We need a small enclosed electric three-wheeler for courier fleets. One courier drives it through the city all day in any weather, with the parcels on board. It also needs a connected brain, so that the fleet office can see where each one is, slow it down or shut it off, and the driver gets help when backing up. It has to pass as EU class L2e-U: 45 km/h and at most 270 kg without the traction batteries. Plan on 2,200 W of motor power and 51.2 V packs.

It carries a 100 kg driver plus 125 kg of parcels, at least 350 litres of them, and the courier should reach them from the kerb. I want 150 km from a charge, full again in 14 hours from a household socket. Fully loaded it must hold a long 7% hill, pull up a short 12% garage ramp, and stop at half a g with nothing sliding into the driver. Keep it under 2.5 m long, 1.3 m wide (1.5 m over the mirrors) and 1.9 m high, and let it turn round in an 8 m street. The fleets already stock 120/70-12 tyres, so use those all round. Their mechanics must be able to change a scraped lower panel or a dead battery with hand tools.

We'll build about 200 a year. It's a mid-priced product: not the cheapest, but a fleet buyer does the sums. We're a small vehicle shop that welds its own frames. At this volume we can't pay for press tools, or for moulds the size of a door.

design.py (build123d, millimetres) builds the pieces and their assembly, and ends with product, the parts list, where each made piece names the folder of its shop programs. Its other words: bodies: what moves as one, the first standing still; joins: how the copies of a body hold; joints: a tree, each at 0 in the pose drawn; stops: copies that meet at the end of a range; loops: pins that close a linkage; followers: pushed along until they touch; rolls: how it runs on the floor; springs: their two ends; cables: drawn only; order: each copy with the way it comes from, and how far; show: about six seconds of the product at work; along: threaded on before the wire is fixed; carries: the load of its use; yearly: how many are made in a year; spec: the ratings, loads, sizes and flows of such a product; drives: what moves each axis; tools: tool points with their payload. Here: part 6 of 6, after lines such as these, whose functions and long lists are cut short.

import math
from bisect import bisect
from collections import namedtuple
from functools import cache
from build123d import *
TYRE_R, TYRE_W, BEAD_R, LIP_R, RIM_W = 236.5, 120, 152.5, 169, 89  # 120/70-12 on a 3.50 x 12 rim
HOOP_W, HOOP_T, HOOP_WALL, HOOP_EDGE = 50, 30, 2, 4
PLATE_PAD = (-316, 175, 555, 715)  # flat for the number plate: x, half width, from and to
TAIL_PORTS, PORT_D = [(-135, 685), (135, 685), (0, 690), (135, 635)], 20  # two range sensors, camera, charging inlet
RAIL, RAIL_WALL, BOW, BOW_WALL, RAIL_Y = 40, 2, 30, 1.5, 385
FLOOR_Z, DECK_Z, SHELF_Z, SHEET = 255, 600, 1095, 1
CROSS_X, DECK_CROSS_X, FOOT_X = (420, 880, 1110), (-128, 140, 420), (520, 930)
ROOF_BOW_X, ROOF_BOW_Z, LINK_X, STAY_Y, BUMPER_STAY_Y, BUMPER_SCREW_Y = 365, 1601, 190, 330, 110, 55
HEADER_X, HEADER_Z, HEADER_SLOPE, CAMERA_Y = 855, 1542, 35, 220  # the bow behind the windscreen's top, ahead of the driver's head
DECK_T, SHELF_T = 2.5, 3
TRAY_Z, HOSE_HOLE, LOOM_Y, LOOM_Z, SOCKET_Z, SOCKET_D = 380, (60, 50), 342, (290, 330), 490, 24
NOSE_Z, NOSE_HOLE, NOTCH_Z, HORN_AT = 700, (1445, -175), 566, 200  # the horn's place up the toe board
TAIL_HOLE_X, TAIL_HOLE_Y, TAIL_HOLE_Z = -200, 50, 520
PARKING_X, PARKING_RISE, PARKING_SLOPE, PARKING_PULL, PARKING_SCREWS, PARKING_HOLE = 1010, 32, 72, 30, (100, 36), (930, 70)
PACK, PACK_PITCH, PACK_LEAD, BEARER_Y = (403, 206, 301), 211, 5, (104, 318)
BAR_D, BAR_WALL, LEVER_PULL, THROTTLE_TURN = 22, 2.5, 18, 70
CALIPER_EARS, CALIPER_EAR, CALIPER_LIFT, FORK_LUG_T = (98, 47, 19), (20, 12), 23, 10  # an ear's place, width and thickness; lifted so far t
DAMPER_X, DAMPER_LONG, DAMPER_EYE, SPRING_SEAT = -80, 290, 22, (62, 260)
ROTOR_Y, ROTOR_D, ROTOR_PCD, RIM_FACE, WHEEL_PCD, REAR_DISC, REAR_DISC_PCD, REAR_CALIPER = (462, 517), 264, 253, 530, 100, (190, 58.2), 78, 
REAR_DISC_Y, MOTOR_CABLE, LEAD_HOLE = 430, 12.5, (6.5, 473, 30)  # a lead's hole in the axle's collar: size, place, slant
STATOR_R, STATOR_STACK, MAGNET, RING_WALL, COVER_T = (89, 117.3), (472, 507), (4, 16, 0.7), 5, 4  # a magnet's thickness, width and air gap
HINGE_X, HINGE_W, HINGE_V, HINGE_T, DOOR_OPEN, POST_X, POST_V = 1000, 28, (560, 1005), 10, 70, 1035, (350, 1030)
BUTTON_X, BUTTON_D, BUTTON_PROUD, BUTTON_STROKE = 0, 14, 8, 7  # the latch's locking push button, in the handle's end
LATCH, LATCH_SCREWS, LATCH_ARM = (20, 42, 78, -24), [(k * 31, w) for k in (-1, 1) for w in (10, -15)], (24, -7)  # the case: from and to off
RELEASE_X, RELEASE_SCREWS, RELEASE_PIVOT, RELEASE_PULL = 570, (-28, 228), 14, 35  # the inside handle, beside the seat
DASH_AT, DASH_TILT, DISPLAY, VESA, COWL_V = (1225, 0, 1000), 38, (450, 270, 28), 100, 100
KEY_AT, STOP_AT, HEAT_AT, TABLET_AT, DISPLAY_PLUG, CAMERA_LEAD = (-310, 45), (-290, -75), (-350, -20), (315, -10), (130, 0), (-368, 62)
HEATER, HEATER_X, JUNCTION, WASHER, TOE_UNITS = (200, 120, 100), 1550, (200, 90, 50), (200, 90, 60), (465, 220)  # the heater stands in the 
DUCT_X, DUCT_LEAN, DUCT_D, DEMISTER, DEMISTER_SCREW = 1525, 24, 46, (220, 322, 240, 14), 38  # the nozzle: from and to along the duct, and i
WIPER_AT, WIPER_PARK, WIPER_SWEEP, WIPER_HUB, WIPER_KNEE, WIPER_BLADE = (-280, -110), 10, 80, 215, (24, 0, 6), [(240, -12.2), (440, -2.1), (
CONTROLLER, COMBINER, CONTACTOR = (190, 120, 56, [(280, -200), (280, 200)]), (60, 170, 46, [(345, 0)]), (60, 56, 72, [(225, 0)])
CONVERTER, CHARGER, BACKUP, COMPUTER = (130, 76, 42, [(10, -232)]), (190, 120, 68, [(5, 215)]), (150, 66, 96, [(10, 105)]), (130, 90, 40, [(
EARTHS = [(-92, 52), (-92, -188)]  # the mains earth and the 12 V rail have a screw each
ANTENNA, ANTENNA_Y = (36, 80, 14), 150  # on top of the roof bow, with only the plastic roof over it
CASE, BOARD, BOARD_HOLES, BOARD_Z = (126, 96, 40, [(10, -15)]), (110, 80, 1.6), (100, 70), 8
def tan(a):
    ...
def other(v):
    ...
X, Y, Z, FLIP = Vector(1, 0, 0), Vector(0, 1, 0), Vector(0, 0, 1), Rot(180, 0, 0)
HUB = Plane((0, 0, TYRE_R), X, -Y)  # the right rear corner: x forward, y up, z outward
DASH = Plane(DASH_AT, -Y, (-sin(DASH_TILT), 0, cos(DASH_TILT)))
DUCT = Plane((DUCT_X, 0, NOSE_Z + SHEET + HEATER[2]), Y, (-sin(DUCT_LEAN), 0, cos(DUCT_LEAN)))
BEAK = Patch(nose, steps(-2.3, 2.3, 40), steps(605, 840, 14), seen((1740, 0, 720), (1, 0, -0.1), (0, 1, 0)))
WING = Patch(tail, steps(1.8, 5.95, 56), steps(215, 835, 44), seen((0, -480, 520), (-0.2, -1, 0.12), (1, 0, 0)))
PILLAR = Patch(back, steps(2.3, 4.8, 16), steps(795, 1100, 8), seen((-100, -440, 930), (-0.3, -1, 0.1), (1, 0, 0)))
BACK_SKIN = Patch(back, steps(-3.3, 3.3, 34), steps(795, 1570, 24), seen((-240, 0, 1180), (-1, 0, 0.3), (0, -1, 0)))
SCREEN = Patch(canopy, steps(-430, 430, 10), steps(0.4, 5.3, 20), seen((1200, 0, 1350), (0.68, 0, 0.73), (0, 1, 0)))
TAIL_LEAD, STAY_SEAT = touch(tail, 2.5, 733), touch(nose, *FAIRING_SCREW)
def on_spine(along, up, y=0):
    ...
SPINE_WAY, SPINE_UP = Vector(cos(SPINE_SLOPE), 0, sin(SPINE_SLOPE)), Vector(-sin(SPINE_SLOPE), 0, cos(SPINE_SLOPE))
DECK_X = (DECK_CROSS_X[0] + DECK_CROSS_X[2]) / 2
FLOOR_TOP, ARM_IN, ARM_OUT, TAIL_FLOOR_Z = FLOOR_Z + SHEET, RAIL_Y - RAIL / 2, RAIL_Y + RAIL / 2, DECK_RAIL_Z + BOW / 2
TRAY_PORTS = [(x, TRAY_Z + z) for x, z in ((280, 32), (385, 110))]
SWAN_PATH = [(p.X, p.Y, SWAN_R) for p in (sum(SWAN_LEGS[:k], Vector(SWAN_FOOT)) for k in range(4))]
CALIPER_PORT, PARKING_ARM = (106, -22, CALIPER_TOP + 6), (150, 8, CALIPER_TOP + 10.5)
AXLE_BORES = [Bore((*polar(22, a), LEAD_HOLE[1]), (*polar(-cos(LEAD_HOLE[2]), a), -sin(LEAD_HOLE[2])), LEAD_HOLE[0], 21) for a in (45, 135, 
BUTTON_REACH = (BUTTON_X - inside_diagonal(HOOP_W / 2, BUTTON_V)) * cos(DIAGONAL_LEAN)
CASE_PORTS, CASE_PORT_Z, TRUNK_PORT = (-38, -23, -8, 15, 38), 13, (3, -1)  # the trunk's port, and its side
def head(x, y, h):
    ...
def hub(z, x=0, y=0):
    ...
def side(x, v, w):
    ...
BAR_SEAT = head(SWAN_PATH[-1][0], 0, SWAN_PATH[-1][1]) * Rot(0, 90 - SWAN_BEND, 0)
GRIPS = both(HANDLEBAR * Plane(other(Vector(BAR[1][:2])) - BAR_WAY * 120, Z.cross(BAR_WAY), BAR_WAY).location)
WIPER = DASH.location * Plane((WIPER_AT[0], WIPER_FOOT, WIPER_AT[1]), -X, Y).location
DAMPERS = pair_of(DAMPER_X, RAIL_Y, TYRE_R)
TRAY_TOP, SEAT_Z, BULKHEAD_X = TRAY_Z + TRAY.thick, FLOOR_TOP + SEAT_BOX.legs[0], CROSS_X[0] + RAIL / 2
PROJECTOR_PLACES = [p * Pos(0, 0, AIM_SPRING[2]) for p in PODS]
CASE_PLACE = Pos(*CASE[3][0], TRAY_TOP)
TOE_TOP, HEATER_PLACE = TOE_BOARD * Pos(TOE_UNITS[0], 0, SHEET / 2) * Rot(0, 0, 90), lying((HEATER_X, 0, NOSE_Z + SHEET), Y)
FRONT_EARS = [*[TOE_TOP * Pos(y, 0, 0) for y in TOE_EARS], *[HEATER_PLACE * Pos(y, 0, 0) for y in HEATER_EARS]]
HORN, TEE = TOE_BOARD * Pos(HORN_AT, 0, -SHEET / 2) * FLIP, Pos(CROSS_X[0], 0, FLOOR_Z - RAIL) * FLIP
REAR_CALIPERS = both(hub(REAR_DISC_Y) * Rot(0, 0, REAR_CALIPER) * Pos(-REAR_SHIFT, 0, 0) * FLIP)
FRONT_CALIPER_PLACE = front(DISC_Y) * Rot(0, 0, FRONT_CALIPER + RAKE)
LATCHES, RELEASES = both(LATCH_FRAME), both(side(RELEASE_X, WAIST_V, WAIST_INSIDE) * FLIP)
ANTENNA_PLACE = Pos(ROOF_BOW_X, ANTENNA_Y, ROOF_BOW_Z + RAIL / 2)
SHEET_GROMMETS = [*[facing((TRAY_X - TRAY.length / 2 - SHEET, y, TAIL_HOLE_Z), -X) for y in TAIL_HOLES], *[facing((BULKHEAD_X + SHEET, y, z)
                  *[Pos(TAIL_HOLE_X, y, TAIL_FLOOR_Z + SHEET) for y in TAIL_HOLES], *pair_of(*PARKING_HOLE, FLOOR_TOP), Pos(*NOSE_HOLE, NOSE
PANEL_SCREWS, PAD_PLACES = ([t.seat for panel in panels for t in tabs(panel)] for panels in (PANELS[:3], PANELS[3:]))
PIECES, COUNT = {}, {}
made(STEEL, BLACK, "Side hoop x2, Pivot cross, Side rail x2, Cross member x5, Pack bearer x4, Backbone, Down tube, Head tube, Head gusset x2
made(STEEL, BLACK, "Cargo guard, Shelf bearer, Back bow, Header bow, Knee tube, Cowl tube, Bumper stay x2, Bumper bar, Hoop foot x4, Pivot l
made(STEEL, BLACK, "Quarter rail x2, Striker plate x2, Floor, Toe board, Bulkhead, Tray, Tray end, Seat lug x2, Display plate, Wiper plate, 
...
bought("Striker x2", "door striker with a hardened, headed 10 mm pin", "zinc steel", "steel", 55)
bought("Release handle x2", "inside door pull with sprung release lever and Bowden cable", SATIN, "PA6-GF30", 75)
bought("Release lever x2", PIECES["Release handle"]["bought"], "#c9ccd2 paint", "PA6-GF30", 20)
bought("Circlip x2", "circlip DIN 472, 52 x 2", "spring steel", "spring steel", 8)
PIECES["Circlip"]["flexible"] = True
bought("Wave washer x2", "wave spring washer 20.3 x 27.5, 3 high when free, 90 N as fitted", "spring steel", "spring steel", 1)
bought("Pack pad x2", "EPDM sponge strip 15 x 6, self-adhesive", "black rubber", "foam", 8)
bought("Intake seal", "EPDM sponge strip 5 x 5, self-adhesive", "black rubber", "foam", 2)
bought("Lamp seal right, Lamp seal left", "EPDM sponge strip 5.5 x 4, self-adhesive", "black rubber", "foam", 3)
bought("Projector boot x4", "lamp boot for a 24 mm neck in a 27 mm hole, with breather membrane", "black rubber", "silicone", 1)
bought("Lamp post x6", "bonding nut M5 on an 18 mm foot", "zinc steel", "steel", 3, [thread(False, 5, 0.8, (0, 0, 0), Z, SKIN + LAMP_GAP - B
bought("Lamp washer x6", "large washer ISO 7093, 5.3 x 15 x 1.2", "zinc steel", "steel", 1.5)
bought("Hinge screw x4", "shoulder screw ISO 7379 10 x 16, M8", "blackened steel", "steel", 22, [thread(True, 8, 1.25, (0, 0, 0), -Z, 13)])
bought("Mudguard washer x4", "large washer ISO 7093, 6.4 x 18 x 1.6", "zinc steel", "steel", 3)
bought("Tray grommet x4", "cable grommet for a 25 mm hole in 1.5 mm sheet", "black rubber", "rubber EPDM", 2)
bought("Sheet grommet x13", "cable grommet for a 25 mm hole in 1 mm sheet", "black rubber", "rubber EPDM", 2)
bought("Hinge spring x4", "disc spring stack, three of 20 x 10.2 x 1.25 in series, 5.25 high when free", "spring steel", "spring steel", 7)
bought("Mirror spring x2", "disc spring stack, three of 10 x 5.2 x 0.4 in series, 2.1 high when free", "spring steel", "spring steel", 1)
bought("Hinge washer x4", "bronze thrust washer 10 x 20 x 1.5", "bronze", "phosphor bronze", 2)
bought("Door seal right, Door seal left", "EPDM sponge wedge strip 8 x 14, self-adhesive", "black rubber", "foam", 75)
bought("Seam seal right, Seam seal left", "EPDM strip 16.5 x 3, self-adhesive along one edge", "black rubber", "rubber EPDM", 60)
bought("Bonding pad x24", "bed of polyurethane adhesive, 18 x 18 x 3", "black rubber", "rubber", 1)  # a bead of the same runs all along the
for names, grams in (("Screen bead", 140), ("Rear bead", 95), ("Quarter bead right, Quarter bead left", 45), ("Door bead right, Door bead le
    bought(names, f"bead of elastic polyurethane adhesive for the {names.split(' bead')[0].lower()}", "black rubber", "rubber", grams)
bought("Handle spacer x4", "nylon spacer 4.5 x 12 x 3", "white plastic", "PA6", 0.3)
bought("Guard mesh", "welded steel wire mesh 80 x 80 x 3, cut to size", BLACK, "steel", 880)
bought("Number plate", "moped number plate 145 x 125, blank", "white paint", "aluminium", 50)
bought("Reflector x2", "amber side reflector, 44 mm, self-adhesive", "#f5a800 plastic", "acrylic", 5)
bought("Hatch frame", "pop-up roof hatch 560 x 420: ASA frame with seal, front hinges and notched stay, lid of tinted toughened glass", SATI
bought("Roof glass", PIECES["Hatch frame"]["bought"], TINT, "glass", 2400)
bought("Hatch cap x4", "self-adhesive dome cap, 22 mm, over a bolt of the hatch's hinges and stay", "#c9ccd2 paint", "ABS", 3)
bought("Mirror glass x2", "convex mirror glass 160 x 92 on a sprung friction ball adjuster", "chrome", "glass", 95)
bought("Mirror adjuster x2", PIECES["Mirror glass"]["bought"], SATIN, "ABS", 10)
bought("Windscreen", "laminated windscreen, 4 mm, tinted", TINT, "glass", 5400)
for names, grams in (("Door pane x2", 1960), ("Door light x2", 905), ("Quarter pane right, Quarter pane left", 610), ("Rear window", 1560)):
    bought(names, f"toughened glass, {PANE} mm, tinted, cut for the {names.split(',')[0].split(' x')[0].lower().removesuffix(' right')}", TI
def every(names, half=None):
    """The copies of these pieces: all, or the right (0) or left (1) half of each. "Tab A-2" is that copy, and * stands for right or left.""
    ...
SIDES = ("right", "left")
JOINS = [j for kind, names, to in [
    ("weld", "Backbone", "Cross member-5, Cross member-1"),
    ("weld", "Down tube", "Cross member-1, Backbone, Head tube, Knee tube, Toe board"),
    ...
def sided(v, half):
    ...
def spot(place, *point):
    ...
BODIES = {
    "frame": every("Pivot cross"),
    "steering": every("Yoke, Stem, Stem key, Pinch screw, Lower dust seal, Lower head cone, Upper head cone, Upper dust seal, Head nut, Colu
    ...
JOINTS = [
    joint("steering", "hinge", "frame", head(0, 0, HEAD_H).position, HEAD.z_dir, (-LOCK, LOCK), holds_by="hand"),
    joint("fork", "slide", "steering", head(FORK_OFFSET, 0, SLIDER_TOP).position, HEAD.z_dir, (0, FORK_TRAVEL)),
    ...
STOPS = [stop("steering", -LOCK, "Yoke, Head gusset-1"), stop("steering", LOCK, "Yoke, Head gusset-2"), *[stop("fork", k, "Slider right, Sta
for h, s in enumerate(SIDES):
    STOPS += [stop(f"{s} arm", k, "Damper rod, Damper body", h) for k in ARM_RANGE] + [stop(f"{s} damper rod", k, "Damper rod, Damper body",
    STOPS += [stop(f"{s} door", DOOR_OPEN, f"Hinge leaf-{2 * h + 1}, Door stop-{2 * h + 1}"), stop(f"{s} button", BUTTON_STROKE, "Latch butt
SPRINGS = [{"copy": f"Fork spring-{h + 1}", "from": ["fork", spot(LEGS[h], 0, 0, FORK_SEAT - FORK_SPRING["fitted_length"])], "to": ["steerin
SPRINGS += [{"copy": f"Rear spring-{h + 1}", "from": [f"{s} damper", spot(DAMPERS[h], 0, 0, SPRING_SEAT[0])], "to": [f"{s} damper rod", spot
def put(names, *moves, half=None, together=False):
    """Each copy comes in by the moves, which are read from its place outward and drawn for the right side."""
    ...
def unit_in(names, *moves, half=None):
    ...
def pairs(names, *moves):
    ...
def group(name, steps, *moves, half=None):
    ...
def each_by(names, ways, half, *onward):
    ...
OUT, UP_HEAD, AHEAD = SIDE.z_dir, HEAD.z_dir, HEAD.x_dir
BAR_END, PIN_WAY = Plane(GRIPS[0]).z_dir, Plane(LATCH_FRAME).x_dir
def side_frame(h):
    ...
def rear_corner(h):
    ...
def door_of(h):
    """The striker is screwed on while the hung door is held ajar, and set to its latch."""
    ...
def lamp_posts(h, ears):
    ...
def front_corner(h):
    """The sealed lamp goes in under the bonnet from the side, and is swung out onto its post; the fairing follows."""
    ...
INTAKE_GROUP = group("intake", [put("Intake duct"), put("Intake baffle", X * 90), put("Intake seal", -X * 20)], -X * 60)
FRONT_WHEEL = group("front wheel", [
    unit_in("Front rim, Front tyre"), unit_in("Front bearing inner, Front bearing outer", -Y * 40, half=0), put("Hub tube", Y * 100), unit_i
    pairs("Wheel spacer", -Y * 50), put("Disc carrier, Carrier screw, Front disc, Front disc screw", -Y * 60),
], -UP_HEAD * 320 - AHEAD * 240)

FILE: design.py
ORDER = [step for run in [
    # Welded in the jig, then powder-coated
    put("Pivot cross"), put("Side rail, Cross member-5, Cross member-1, Pack bearer, Backbone", Z * 60), put("Pivot lug", -X * 40), pairs("Hoop foot", -Y * 60),
    put("Floor, Riser, Deck rail, Cross member-2, Cross member-3, Cross member-4, Seat lug, Pack guide, Pack stop, Bulkhead, Down tube, Foot gusset", Z * 400),
    *[each_by("Rail cap", (X * 20, -Y * 20, -X * 20), h) for h in (0, 1)],
    group("tray", [put("Tray"), put("Tray nut", -Z * 20)], -Z * 45, -X * 620), put("Tray end, Bumper stay, Bumper bar", -X * 620), put("Damper lug", -Z * 60), put("Belt anchor-1, Belt anchor-2", X * 60), put("Post cap-2, Post cap-4", -X * 40),
    pairs("Deck link, Wheelhouse wall, Wheelhouse front", -Y * 100), put("Tail floor, Stay, Back bow, Cargo guard", Z * 60), put("Shelf bearer, Guard mesh", X * 60),
    group("toe board", [put("Toe board"), put("Front unit nut-1, Front unit nut-2, Front unit nut-3, Front unit nut-4", -SPINE_UP * 20)], X * 300), pairs("Fairing stay", -SPINE_UP * 40),
    put("Head tube", AHEAD * 60), pairs("Head gusset", UP_HEAD * 200),
    group("nose plate", [put("Nose plate"), put("Front unit nut-5, Front unit nut-6", -Z * 20)], X * 60), put("Knee tube", SPINE_UP * 60), side_frame(0), put("Cowl tube", Y * 60), side_frame(1),
    put("Roof bow, Header bow", -Z * 60), put("Belt anchor-3", X * 60), put("Display plate", -DASH.z_dir * 40),
    # Steering and running gear
    unit_in("Lower head cone, Lower head cup", -UP_HEAD * 40), unit_in("Upper head cone, Upper head cup", UP_HEAD * 40),
    group("fork", [
        put("Yoke"), put("Stem", -UP_HEAD * 300), put("Lower dust seal", UP_HEAD * 260),
        unit_in("Stanchion, Slider *", -UP_HEAD * 80, half=0), unit_in("Stanchion, Slider *", -UP_HEAD * 80, half=1), put("Pinch screw", AHEAD * 60), put("Fork spring", UP_HEAD * 420),
        *[group("fork cap", [put("Fork cap", half=h), put("Cap ring", -UP_HEAD * 30, half=h)], UP_HEAD * 60, half=h) for h in (0, 1)],
        put("Mudguard", AHEAD * 200), pairs("Mudguard washer, Mudguard screw, Reflector", -Y * 30), FRONT_WHEEL, put("Front axle", -Y * 260), pairs("Front axle nut", -Y * 40),
        put("Caliper", Plane(FRONT_CALIPER_PLACE).x_dir * CALIPER_LIFT, -Y * 120), put("Front caliper screw", -Y * 60),
    ], -UP_HEAD * 300),
    put("Upper dust seal, Head nut", UP_HEAD * 100), put("Stem key", -AHEAD * 40),
    group("handlebar", [
        put("Column"), put("Swan neck", -AHEAD * 40), put("Bar plate, Handlebar", Plane(BAR_SEAT).z_dir * 40), *[unit_in("Master cylinder, Brake lever", BAR_END * 230, half=h) for h in (0, 1)],
        unit_in("Throttle housing, Twist grip", BAR_END * 170), put("Switch pod, Grip", BAR_END * 170, half=1),
        *[put(", ".join(every("Clamp screw", h)), Plane(GRIPS[h]).y_dir * 40) for h in (0, 1)],
    ], UP_HEAD * 54, -AHEAD * 200, -X * 300, -Y * 900),
    put("Column screw", -Y * 60, X * 600), rear_corner(0), rear_corner(1),
    put("Brake tee, Tee screw", -Z * 40), unit_in("Parking ratchet, Parking lever", Z * 120, -X * 300, -Y * 900), put("Parking screw", Z * 40), put("Rivet nut-1, Horn, Horn screw", -SPINE_UP * 40),
    # Electrics and cabin
    pairs("Tray grommet", -Y * 20), each_by("Sheet grommet", [Plane(p).z_dir * 20 for p in SHEET_GROMMETS], None),
    put("Pack plug", X * 40), put("Plug nut", -X * 80, Z * 240), put("Earth lug, Earth screw", Z * 240),
    put("Controller, Fuse box, Contactor, Converter, Charger, Backup battery, Computer", Z * 240),
    group("body controller", [put("Board case"), put("Body board, Board lid, Board screw", Z * 60)], Z * 240), put("Unit screw", Z * 240),
    put("Junction box, Washer tank", SPINE_UP * 20, Z * 160, X * 500), put("Climate unit", Z * 60), each_by("Front unit screw", [Plane(p).z_dir * 20 for p in FRONT_EARS], None),
    put("Rivet nut-2, Rivet nut-3", -DASH.y_dir * 30, -DASH.z_dir * 30, X * 600),
    group("wiper drive", [unit_in("Wiper motor, Wiper spindle"), put("Wiper plate, Wiper screw", -DASH.y_dir * 30)], -DASH.y_dir * 30, -DASH.z_dir * 40, X * 600), put("Wiper plate screw", -DASH.y_dir * 200, Z * 300),
    put("Dashboard", DASH.z_dir * 14, DASH.y_dir * 400), put("Key switch, Stop button, Heater switch", DASH.z_dir * 40, Z * 200, X * 500), put("Panel nut-1, Panel nut-2, Panel nut-3", -DASH.z_dir * 40, -Z * 100, X * 800),
    put("Display", DASH.z_dir * 45, DASH.y_dir * 500), put("Display screw", -DASH.z_dir * 20, -Y * 100, -Z * 100, X * 600), put("Demister, Demister screw", -DASH.z_dir * 20, X * 600), put("Front camera", -Z * 40, X * 600),
    put("Cargo deck", Z * 498, -X * 700), put("Deck screw", Z * 40), put("Shelf", Z * 20, -X * 700), put("Shelf screw", Z * 40, -X * 700),
    put("Antenna", Z * 40), put("Battery pack", X * 14, Z * 320, -Y * 900),
    group("seat", [put("Seat box"), put("Seat nut, Pack pad", -Z * 20), put("Seat box front, Seat rail", X * 20), put("Seat, Seat screw", Z * 30)], Z * 306, -Y * 900), pairs("Seat knob", -Y * 30, Z * 400, -Y * 400),
    unit_in("Belt reel, Belt webbing, Belt end", X * 80, (0, 110, 1200)), put("Belt buckle, Belt bolt", X * 80),
    # Body
    *[each_by("Bonding pad", [Plane(p).z_dir * 20 for p in PAD_PLACES], h) for h in (0, 1)],
    pairs("Sill *", -Y * 100), *[group("rear wing", [put("Rear wing *", half=h), put("Tail lamp *", WING.frame.z_dir * 40, half=h)], WING.frame.z_dir * 200, half=h) for h in (0, 1)],
    group("tail", [put("Rear bumper"), put("Range sensor, Rear camera, Charging inlet", -X * 50), put("Panel nut-4, Panel nut-5, Panel nut-6, Panel nut-7", X * 40)], -X * 200), put("Number plate, Bumper screw", -X * 30),
    pairs("Rear pillar *", PILLAR.frame.z_dir * 100), put("Windscreen frame", SCREEN.frame.z_dir * 150),
    group("nose", [put("Bonnet"), put("Grille", -BEAK.frame.z_dir * 40, -Z * 120), put("Chin", BEAK.frame.z_dir * 60), INTAKE_GROUP, lamp_posts(0, [1]), lamp_posts(1, [1])], DASH.y_dir * 300),
    front_corner(0), front_corner(1), *[each_by("Panel screw", [Plane(p).z_dir * 20 for p in PANEL_SCREWS], h) for h in (0, 1)],
    pairs("Door seal *", OUT * 60), door_of(0), door_of(1),
    group("back", [put("Back panel"), put("Rear bead, Rear window", -BACK_SKIN.frame.z_dir * 40)], BACK_SKIN.frame.z_dir * 150), put("Roof, Spoiler", Z * 200),
    put("Tablet", DASH.z_dir * 32, Y * 260, Z * 200, X * 500), unit_in("Hatch frame, Roof glass", Z * 100), put("Hatch cap", Z * 100), put("Screen bead, Windscreen", SCREEN.frame.z_dir * 150),
    unit_in("Wiper hub, Wiper arm", DASH.y_dir * 60), *[unit_in("Rear rim, Rear tyre", -Y * 150, half=h) for h in (0, 1)], pairs("Wheel bolt", -Y * 60),
] for step in run]


# ---------------------------------------------------------------- Cables and hoses

def cable(d, finish, *corners):
    """Runs through corners, bent round each at 3.3 diameters. A body's name among them says what carries those that follow."""
    body, points = "frame", []
    for c in corners:
        if isinstance(c, str):
            body = c
        else:
            points.append((body, Vector(c)))
    ways = [(b - a).normalized() for (_, a), (_, b) in zip(points, points[1:])]
    through = [[*points[0], ways[0]]]
    for (body, p), u, v in zip(points[1:], ways, ways[1:]):
        reach = max(3.3 * d * tan(u.get_angle(v) / 2), d)
        through += [[body, p - u * reach, u], [body, p + v * reach, v]]
    return {"d": d, "finish": finish, "through": [*through, [*points[-1], ways[-1]]]}


def mirror_run(h, *corners):
    return [c if isinstance(c, str) else sided(c, h) for c in corners]


def top_of(size, dx=0, dy=0, n=0):
    x, y = size[3][n]
    return Vector(x + dx, y + dy, TRAY_TOP + size[2])


def rising(point, z):
    return [point, Vector(point.X, point.Y, z)]


def falling(z, point):
    return rising(point, z)[::-1]


def from_board(port, k, z):
    """Out of the board's case on its right (-1) or left (1), and up."""
    x = CASE_PORTS[port]
    return [spot(CASE_PLACE, x, k * (BOARD[1] / 2 - 4), CASE_PORT_Z), *rising(spot(CASE_PLACE, x, k * (CASE[1] / 2 + 18), CASE_PORT_Z), z)]


def from_junction(y, run=80):
    """Out of the upper side of a unit on the toe board."""
    return [spot(TOE_TOP, y, -JUNCTION[1] / 2 - k, 25) for k in (0, run)]


def along_floor(y, dz, z):
    """Out of the tray's right side, through the bulkhead, along the floor and up the toe board."""
    x, port = TRAY_PORTS[1]
    x += dz
    return [(x, -215, port + y), (x, -LOOM_Y + y, port + y), (x, -LOOM_Y + y, z), (490, -LOOM_Y + y, z), (560, -LOOM_Y + 2 * y - 12, FLOOR_TOP + 7), (1110, -LOOM_Y + 2 * y - 12, FLOOR_TOP + 7), on_spine(200, -20, 2 * y - 375)]


def trunk(y, dz, z, end):
    """On to the junction box's outer end."""
    return [*along_floor(y, dz, z), spot(TOE_TOP, 2 * y - 375, 110, 10), spot(TOE_TOP, y - 368, end, 28), spot(TOE_TOP, -TOE_UNITS[1] - JUNCTION[0] / 2, end, 28)]


def down_swan(y):
    """Down the side of the swan neck."""
    corners = [head(x, y, h).position for x, h, _ in SWAN_PATH[::-1]]
    return [p for a, b in zip(corners, corners[1:]) for p in (a + (b - a).normalized() * 38, b - (b - a).normalized() * 38)][:-1]


def motor_leads(h):
    """Three phases and the sensors' lead, each by its own hole from the axle's bore to the windings."""
    runs = []
    for hole, d in zip(AXLE_BORES, (5, 5, 5, 3.5)):
        out, slope = Vector(hole.at[:2]).normalized(), tan(LEAD_HOLE[2])
        on_way = lambda r: spot(HUB.location, *(out * r + Z * (hole.at[2] + (r - Vector(hole.at[:2]).length) * slope)))
        runs.append(cable(d, POWER, *mirror_run(h, f"{SIDES[h]} arm", spot(HUB.location, *(out * 3.6 + Z * (ROTOR_Y[0] - 25))), on_way(3.6), on_way(32), spot(HUB.location, *(out * STATOR_R[0] + Z * 479)))))
    return runs


def to_dash(y, *under):
    """From the junction box, ahead of the handlebar's sweep, and back under the cowl tube."""
    return [*from_junction(y), (1490, y, 840), (1470, y, 960), *[DASH.from_local_coords(p) for p in [(-y, 150, -90), *under]]]


def from_earth(n, z):
    x, y = EARTHS[n]
    return [(x + 15, y, TRAY_TOP + 2.5), *rising(Vector(x + 32, y, TRAY_TOP + 2.5), z)]


def to_tail(y, dz, z, *rest):
    """Out of the tray's end, and up through the tail floor to the height z."""
    return [(-70, y, TAIL_HOLE_Z + dz), *rising(Vector(TAIL_HOLE_X + dz, y, TAIL_HOLE_Z + dz), z), *rest]


def to_inlet(dy):
    y, z = TAIL_PORTS[3]
    return to_tail(dy, 0, z, (-235 + dy, y + dy, z), (PLATE_PAD[0] + 29, y + dy, z))


def side_cables(h):
    s, k, grip = SIDES[h], 1 if h else -1, GRIPS[0]
    port_x, port_z = TRAY_PORTS[0]
    lamp, sensor = TAIL_LEAD.origin, TAIL_PORTS[0]
    banjo = spot(REAR_CALIPERS[0], *CALIPER_PORT)
    sheath_end, (arm_x, arm_y, arm_z) = hub(ROTOR_Y[0] - 25).position, PARKING_ARM
    return [
        cable(12, POWER, (PLUG_X, k * PACK_PITCH, SOCKET_Z), (388, k * PACK_PITCH, SOCKET_Z), (345, k * 130, SOCKET_Z + 12), *falling(SOCKET_Z, top_of(COMBINER, 0, k * 62))),
        cable(11, POWER, *rising(top_of(COMBINER, -15, k * 14), 500), *falling(500, top_of(CONTACTOR, 0, k * 14))),
        cable(12, POWER, *rising(top_of(COMBINER, -18, k * 74), 500), *falling(500, top_of(CONTROLLER, -10, 0, h))),
        cable(MOTOR_CABLE, POWER, *mirror_run(h, (port_x, top_of(CONTROLLER).Y - CONTROLLER[1] / 2, port_z), (port_x, -328, port_z), (port_x + 20, -328, 320), f"{s} arm", (200, -325, 280), (80, -275, 250), (0, -275, TYRE_R), sheath_end)),
        *motor_leads(h),
        cable(5, LOOM, *from_board(4, k, 492), *falling(492, top_of(CONTROLLER, -80, -k * 54, h))),
        cable(4, LOOM, *from_board(0, k, TAIL_HOLE_Z + 5), *mirror_run(h, *to_tail(-TAIL_HOLE_Y - 4, 5, 640, lamp - TAIL_LEAD.z_dir * 40, lamp + TAIL_LEAD.z_dir))),
        cable(4, LOOM, *from_board(1, k, TAIL_HOLE_Z - 5), *mirror_run(h, *to_tail(-TAIL_HOLE_Y - 4, -5, 660, (-250, *sensor), (PLATE_PAD[0] + 21, *sensor)))),
        *[cable(5, LOOM, *from_junction(-300 + 12 * n + 24 * h, 55), *[(1440 + 8 * n, -130, 775), (1440 + 8 * n, 130, 775)] * h, *mirror_run(h, spot(p, 0, 0, -50), spot(p, 0, 0, -18))) for n, p in enumerate(PROJECTOR_PLACES)],
        cable(5, LOOM, *from_junction(-240 + 10 * h, 50), head(-70, -140, 600).position, head(-110, -30 + 50 * h, 610).position,
              *mirror_run(h, "steering", *down_swan(-20)[::-1], spot(grip, 0, -45, -110), spot(grip, 0, -50, -16), spot(grip, 0, -22, -16))),
        cable(3, LOOM, *mirror_run(h, "steering", spot(grip, 19, -9, -45), spot(grip, 19, -40, -45), spot(grip, -8, -40, -24), spot(grip, -8, -22, -24))),
        cable(8, HOSE, *mirror_run(h, spot(TEE, 16, 12, 7), (CROSS_X[0] + 16, -60, HOSE_Z), (310, -250, HOSE_Z), f"{s} arm", (250, -345, 230), (160, -338, 300), banjo + Y * 50, banjo)),
        cable(6, HOSE, *mirror_run(h, (PARKING_X - 50, -9, FLOOR_TOP + 38), *rising(Vector(PARKING_HOLE[0], -PARKING_HOLE[1], FLOOR_TOP + 38), HOSE_Z), (540, -PARKING_HOLE[1], HOSE_Z), (340, -255, HOSE_Z),
                                   f"{s} arm", (285, -350, 215), (245, -348, 290), spot(REAR_CALIPERS[0], arm_x, arm_y + 60, arm_z), spot(REAR_CALIPERS[0], arm_x, arm_y + 5, arm_z))),
        cable(5, HOSE, f"{s} door", *[spot(RELEASES[h], x, 0, 11) for x in (-18, -440)], *[spot(LATCHES[h], BUTTON_REACH + LATCH_ARM[0] / 2 + x, 0, LATCH_ARM[1] - 8) for x in (25, 0)]),
    ]


POWER, LOOM, EARTH, HOSE = "#e86a10 rubber", "black rubber", "#8ab020 rubber", "#3c3e42 rubber"
PLUG_X, HOSE_Z, BANJO = BULKHEAD_X - 20, FLOOR_Z - RAIL - 7, spot(FRONT_CALIPER_PLACE, *CALIPER_PORT)
DASH_TOP, DASH_LOW = -DISPLAY[2], -100
ANTENNA_RUN = [(-102, 1050), (-102, 1200), (-78, 1410), (15, 1550), (160, 1602), (320, 1602)]  # up the inside of the left hoop

# Rails.  51.2 V: three packs of 84 Ah, each on 10 mm2 and a 60 A fuse; 90 A at most through the 100 A main fuse, on 25 mm2 to the contactor and back to the fuse box's switched bar.
#         From that bar: each controller on 10 mm2 and a 50 A fuse, and the heater on 15 A. Ahead of the contactor: 10 A to the converter, and 21 A from the charger on a 30 A fuse.
#         13.8 V: the 300 W converter, buffered by the 7 Ah battery; blade fuses of 20 A to the junction box and 7.5 A to the body board, which draws 2.8 A with all on.  5 V: the body board's regulator, 0.1 A.
#         On the board each branch has a fuse that resets itself: key and contactor coil, dipped beam, indicators and wiper, each tail lamp, range sensors, computer, logic, and the throttle's 5 V.
# Drives. Each wheel motor: its own controller, 150 A in the phases for 30 s and then 90 A; three phases of 10 mm2 in FEP (200 C), Hall sensors and thermistor in one cable through the hollow axle.
#         Wiper motor and the four projectors: relays in the junction box, whose coils the body board switches. Contactor coil, tail lamps and indicators: MOSFETs on the body board.
#         Horn, washer pump and main-beam relay: straight from the switch pod, fused in the junction box. Heater: its own relay and flap, from the key by the switch on the dashboard (off and shut, cabin air, fresh air).
#         The inlet's earth and the 12 V rail's minus each have their own screw in the tray.
# Inputs. Throttle and its idle switch, reverse, lamps, both indicators, wiper, stop-lamp switches, key switch: by the junction box and the 18-core control trunk, each to its own input of the body board.
#         An open throttle wire reads zero, and the board gives torque only while the idle switch agrees. Range sensors: straight to the body board.
#         Controllers: CAN to the body board; the packs join it by their plugs, the fuse box and the right controller.
#         Display, tablet, front camera: network trunk to the computer. Rear camera, and the antenna's twin coaxial lead: straight to the computer.
# Stop.   Key switch, stop button and the charging inlet's plug switch lie in series with the contactor's coil, so each cuts both drives and the heater; so does a pack's fault. The disc brakes are hydraulic.
# Brakes. The right lever works the front caliper, the left one both rear calipers by the tee, and the parking lever pulls their arms by two Bowden cables.
# Doors.  A Bowden cable runs along each waist rail, from the release lever beside the seat to the latch's pawl; it opens the door even when that is locked.
# Each cable has all its cores, plus and minus among them, in one sheath, but the contactor's two. Ties hold them to the tubes, and putty fills the grommets round them; neither is drawn
CABLES = [
    *side_cables(0), *side_cables(1),
    cable(12, POWER, (PLUG_X, 0, SOCKET_Z), *falling(SOCKET_Z, top_of(COMBINER, 15))),
    cable(4, LOOM, *rising(top_of(COMBINER, 22, -35), 465), *falling(465, top_of(CONTROLLER, 85, 54))),
    cable(7, POWER, *rising(top_of(COMBINER, -18, -35), 540), *falling(540, top_of(CONVERTER, 40))),
    cable(7, POWER, *rising(top_of(COMBINER, -18, 45), 545), *falling(545, top_of(CHARGER, 70))),
    cable(7, POWER, *rising(top_of(COMBINER, 20, 35), 530), (385, 150, 530), *mirror_run(1, *along_floor(0, 0, LOOM_Z[0])), spot(TOE_TOP, 375, -90, 10), (1470, 190, 725), (HEATER_X, 160, 735), (HEATER_X, HEATER[0] / 2, 735)),
    cable(8, POWER, *rising(top_of(CHARGER, -30), 530), (-25, 0, TAIL_HOLE_Z), *to_inlet(0)),
    cable(3, EARTH, *from_earth(0, TAIL_HOLE_Z), (-110, 7, TAIL_HOLE_Z), *to_inlet(7)[1:]),
    cable(3, LOOM, *from_board(3, 1, 500), (-25, -7, TAIL_HOLE_Z), *to_inlet(-7)),
    cable(7, LOOM, *rising(top_of(CONVERTER, 55, 22), 535), *falling(535, top_of(BACKUP, 60, -15))),
    cable(9, LOOM, *rising(top_of(BACKUP, 60, 15), 548), (330, -110, 548), (379, -150, 520), *trunk(-4, -5, LOOM_Z[0], 25)),
    cable(4, LOOM, *from_earth(1, 450), *falling(450, top_of(CONVERTER, -35))),
    cable(5, LOOM, *from_board(2, 1, 510), *falling(510, top_of(BACKUP, 0, 10))),
    cable(4, LOOM, *from_board(3, 1, 480), (170, 18, 480), (160, 10, 420), top_of(CONTACTOR, -CONTACTOR[0] / 2, 10) - Z * 34),
    cable(5, LOOM, *from_board(2, -1, 460), *falling(460, top_of(COMPUTER, 0, -8))),
    cable(7, LOOM, *from_board(3, -1, 485), (300, -100, 475), (391, -160, 480), *trunk(-2, 7, LOOM_Z[1], 0)),
    cable(5, LOOM, *rising(top_of(COMPUTER, 45, -25), 515), (330, -175, 530), *trunk(7, 0, LOOM_Z[1], -25)),
    cable(4, LOOM, *rising(top_of(COMPUTER, -40, 8), 500), (-50, -TAIL_HOLE_Y + 5, TAIL_HOLE_Z), *to_tail(-TAIL_HOLE_Y + 5, 0, 665, (-245, *TAIL_PORTS[2]), (PLATE_PAD[0] + 23, *TAIL_PORTS[2]))),
    cable(5, LOOM, *rising(top_of(COMPUTER, -55, -25), 545), (-40, -20, 545), (-40, TAIL_HOLE_Y - 4, TAIL_HOLE_Z + 6), *to_tail(TAIL_HOLE_Y - 4, 6, 615, (-152, TAIL_HOLE_Y - 4, 615), *[(DECK_CROSS_X[0] - 19, STAY_Y, z) for z in (615, 940)]),
          (DECK_CROSS_X[0] - 19, STAY_Y + 30, 990), *[other(side(x, v, -HOOP_T / 2 - 4).position) for x, v in ANTENNA_RUN], spot(ANTENNA_PLACE, -45, 190, 0), spot(ANTENNA_PLACE, -45, 0, 7), spot(ANTENNA_PLACE, -ANTENNA[0] / 2, 0, 7)),
    cable(6, LOOM, *to_dash(-DISPLAY_PLUG[0], (*DISPLAY_PLUG, -90), (*DISPLAY_PLUG, DASH_TOP))),
    cable(4, LOOM, *to_dash(-140, (140, KEY_AT[1], DASH_LOW), (*KEY_AT, DASH_LOW), (*KEY_AT, DASH_TOP - 23))),
    *[cable(4, LOOM, *to_dash(-u, (u, v, DASH_LOW), (end[0], v, DASH_LOW), (*end, DASH_LOW), (*end, DASH_TOP - deep))) for u, v, end, deep in ((148, 29, STOP_AT, 27), (156, 37, HEAT_AT, 23))],
    cable(4, LOOM, *to_dash(-172, (172, 70, -85), (*TABLET_AT, -80), (*TABLET_AT, DASH_TOP))),
    cable(4, LOOM, *to_dash(-164, (164, CAMERA_LEAD[1], -85), (*CAMERA_LEAD, -85), (*CAMERA_LEAD, 20)), *mirror_run(1, side(1150, 1300, -52).position, side(900, 1480, -52).position),
          (HEADER_X - 8, 300, HEADER_Z - 36), (HEADER_X - 8, CAMERA_Y + 30, HEADER_Z - 36)),
    cable(6, LOOM, *from_junction(-198), (1425, -150, 900), spot(WIPER, -200, -22, 32), spot(WIPER, -130, -22, 32)),
    cable(4, LOOM, *from_junction(-208, 50), (1470, -150, 735), (HEATER_X, -150, 735), (HEATER_X, -HEATER[0] / 2, 735)),
    cable(4, LOOM, *from_junction(-218, 60), (1428, -130, 765), (1428, 130, 765), *from_junction(218, 60)[::-1]),
    cable(5, HOSE, *from_junction(290, 60), (1385, 350, 860), spot(WIPER, 75, 0, 20), spot(WIPER, 40, 0, 20)),
    cable(DUCT_D, HOSE, *[DUCT.from_local_coords((0, 0, z)) for z in (20, DEMISTER[0])]),
    cable(8, HOSE, "steering", spot(GRIPS[0], 41, -17, -80), spot(GRIPS[0], 41, -45, -80), *down_swan(-28), head(-15, -75, 660).position, "frame", *rising(Vector(*NOSE_HOLE, 790), 640), "fork", head(-85, -125, 200).position, BANJO - Y * 50, BANJO),

    cable(8, HOSE, *mirror_run(1, "steering", spot(GRIPS[0], 41, -17, -80), spot(GRIPS[0], 41, -45, -80), *down_swan(-28), head(-45, -50, 640).position), "frame", head(-105, 70, 560).position, on_spine(420, 0, HOSE_HOLE[1]),
          on_spine(HOSE_HOLE[0] + 19, 12, HOSE_HOLE[1]), on_spine(HOSE_HOLE[0] + 19, -75, HOSE_HOLE[1]), (1130, HOSE_HOLE[1], HOSE_Z), (1000, 0, HOSE_Z), spot(TEE, 26, 0, 7)),
    cable(4, LOOM, *from_junction(-186, 60), *rising(Vector(NOSE_HOLE[0] - 7, NOSE_HOLE[1], 750), 675), spot(HORN, 200, 175, 14), spot(HORN, 0, 130, 14), spot(HORN, 0, 86, 14)),
]

# The wheel motors give 2.2 kW together, which is 20.8 N m each at 45 km/h (3030 degrees a second). Up to 14 km/h each gives 65 N m for good (90 A, 21 kPa in the air gap, 280 W lost in the copper):
# that is 550 N at the road, and takes 587 kg up a grade of 8%. Their 110 N m is for 30 s, to pull away or climb a ramp of 14%.
product = {
    "name": "Courier three-wheeler",
    "yearly": 200,
    "pieces": PIECES,
    "bodies": BODIES,
    "joins": JOINS,
    "joints": JOINTS,
    "stops": STOPS,
    "loops": [{"between": [f"{s} damper rod", "frame"], "at": spot(DAMPERS[h], 0, 0, DAMPER_LONG), "axis": Y} for h, s in enumerate(SIDES)],
    "followers": [{"joint": "blade", "between": ["Wiper arm-1", "Windscreen-1"], "toward": -1}, *[{"joint": f"{s} latch", "between": every("Latch claw, Striker", h), "toward": 1} for h, s in enumerate(SIDES)]],
    "springs": SPRINGS,
    "rolls": {"along": X, "wheels": [["front wheel", "Front tyre-1"], ["right wheel", "Rear tyre-1"], ["left wheel", "Rear tyre-2"]]},
    "drives": [
        *[{"joint": f"{s} wheel", "by": every("Stator, Magnet ring", h), "rated": 65, "peak": 110, "speed": 3030} for h, s in enumerate(SIDES)],
        {"joint": "wiper", "by": every("Wiper motor, Wiper spindle"), "rated": 5, "peak": 20, "speed": 140},
    ],
    "tools": [{"on": "Cargo deck-1", "at": [DECK_X, 0, DECK_Z + DECK_T], "payload_kg": 95}, {"on": "Shelf-1", "at": [DECK_X, 0, SHELF_Z + SHELF_T], "payload_kg": 30}],
    "carries": [{"on": ["Seat-1"], "newtons": 1000}, {"on": ["Cargo deck-1"], "newtons": 930}, {"on": ["Shelf-1"], "newtons": 300}],
    "cables": CABLES,
    "order": ORDER,
    "show": [
        {"move": {"right button": BUTTON_STROKE, "right release": RELEASE_PULL}, "seconds": 0.2},
        {"move": {"right door": DOOR_OPEN}, "seconds": 0.9},
        {"move": {"right button": 0, "right release": 0}, "seconds": 0.2},
        {"move": {"right door": 0}, "seconds": 0.8},
        {"light": True, "seconds": 0.3},
        {"move": {"roll": 700, "throttle": 45, "steering": 25, "wiper": WIPER_SWEEP, "right arm": 2, "left arm": 2}, "seconds": 1.2},
        {"move": {"roll": 1700, "steering": -25, "wiper": 0, "right arm": 0, "left arm": 0}, "seconds": 1.3},
        {"move": {"roll": 2200, "throttle": 0, "steering": 0, "right brake": LEVER_PULL, "left brake": LEVER_PULL, "fork": 25}, "seconds": 0.9},
        {"move": {"right brake": 0, "left brake": 0, "fork": 0}, "seconds": 0.4},
    ],
    "spec": {"grams": 315000, "volts": 51.2, "watts": 2200, "hot": {"Climate unit-1": 60}},
}
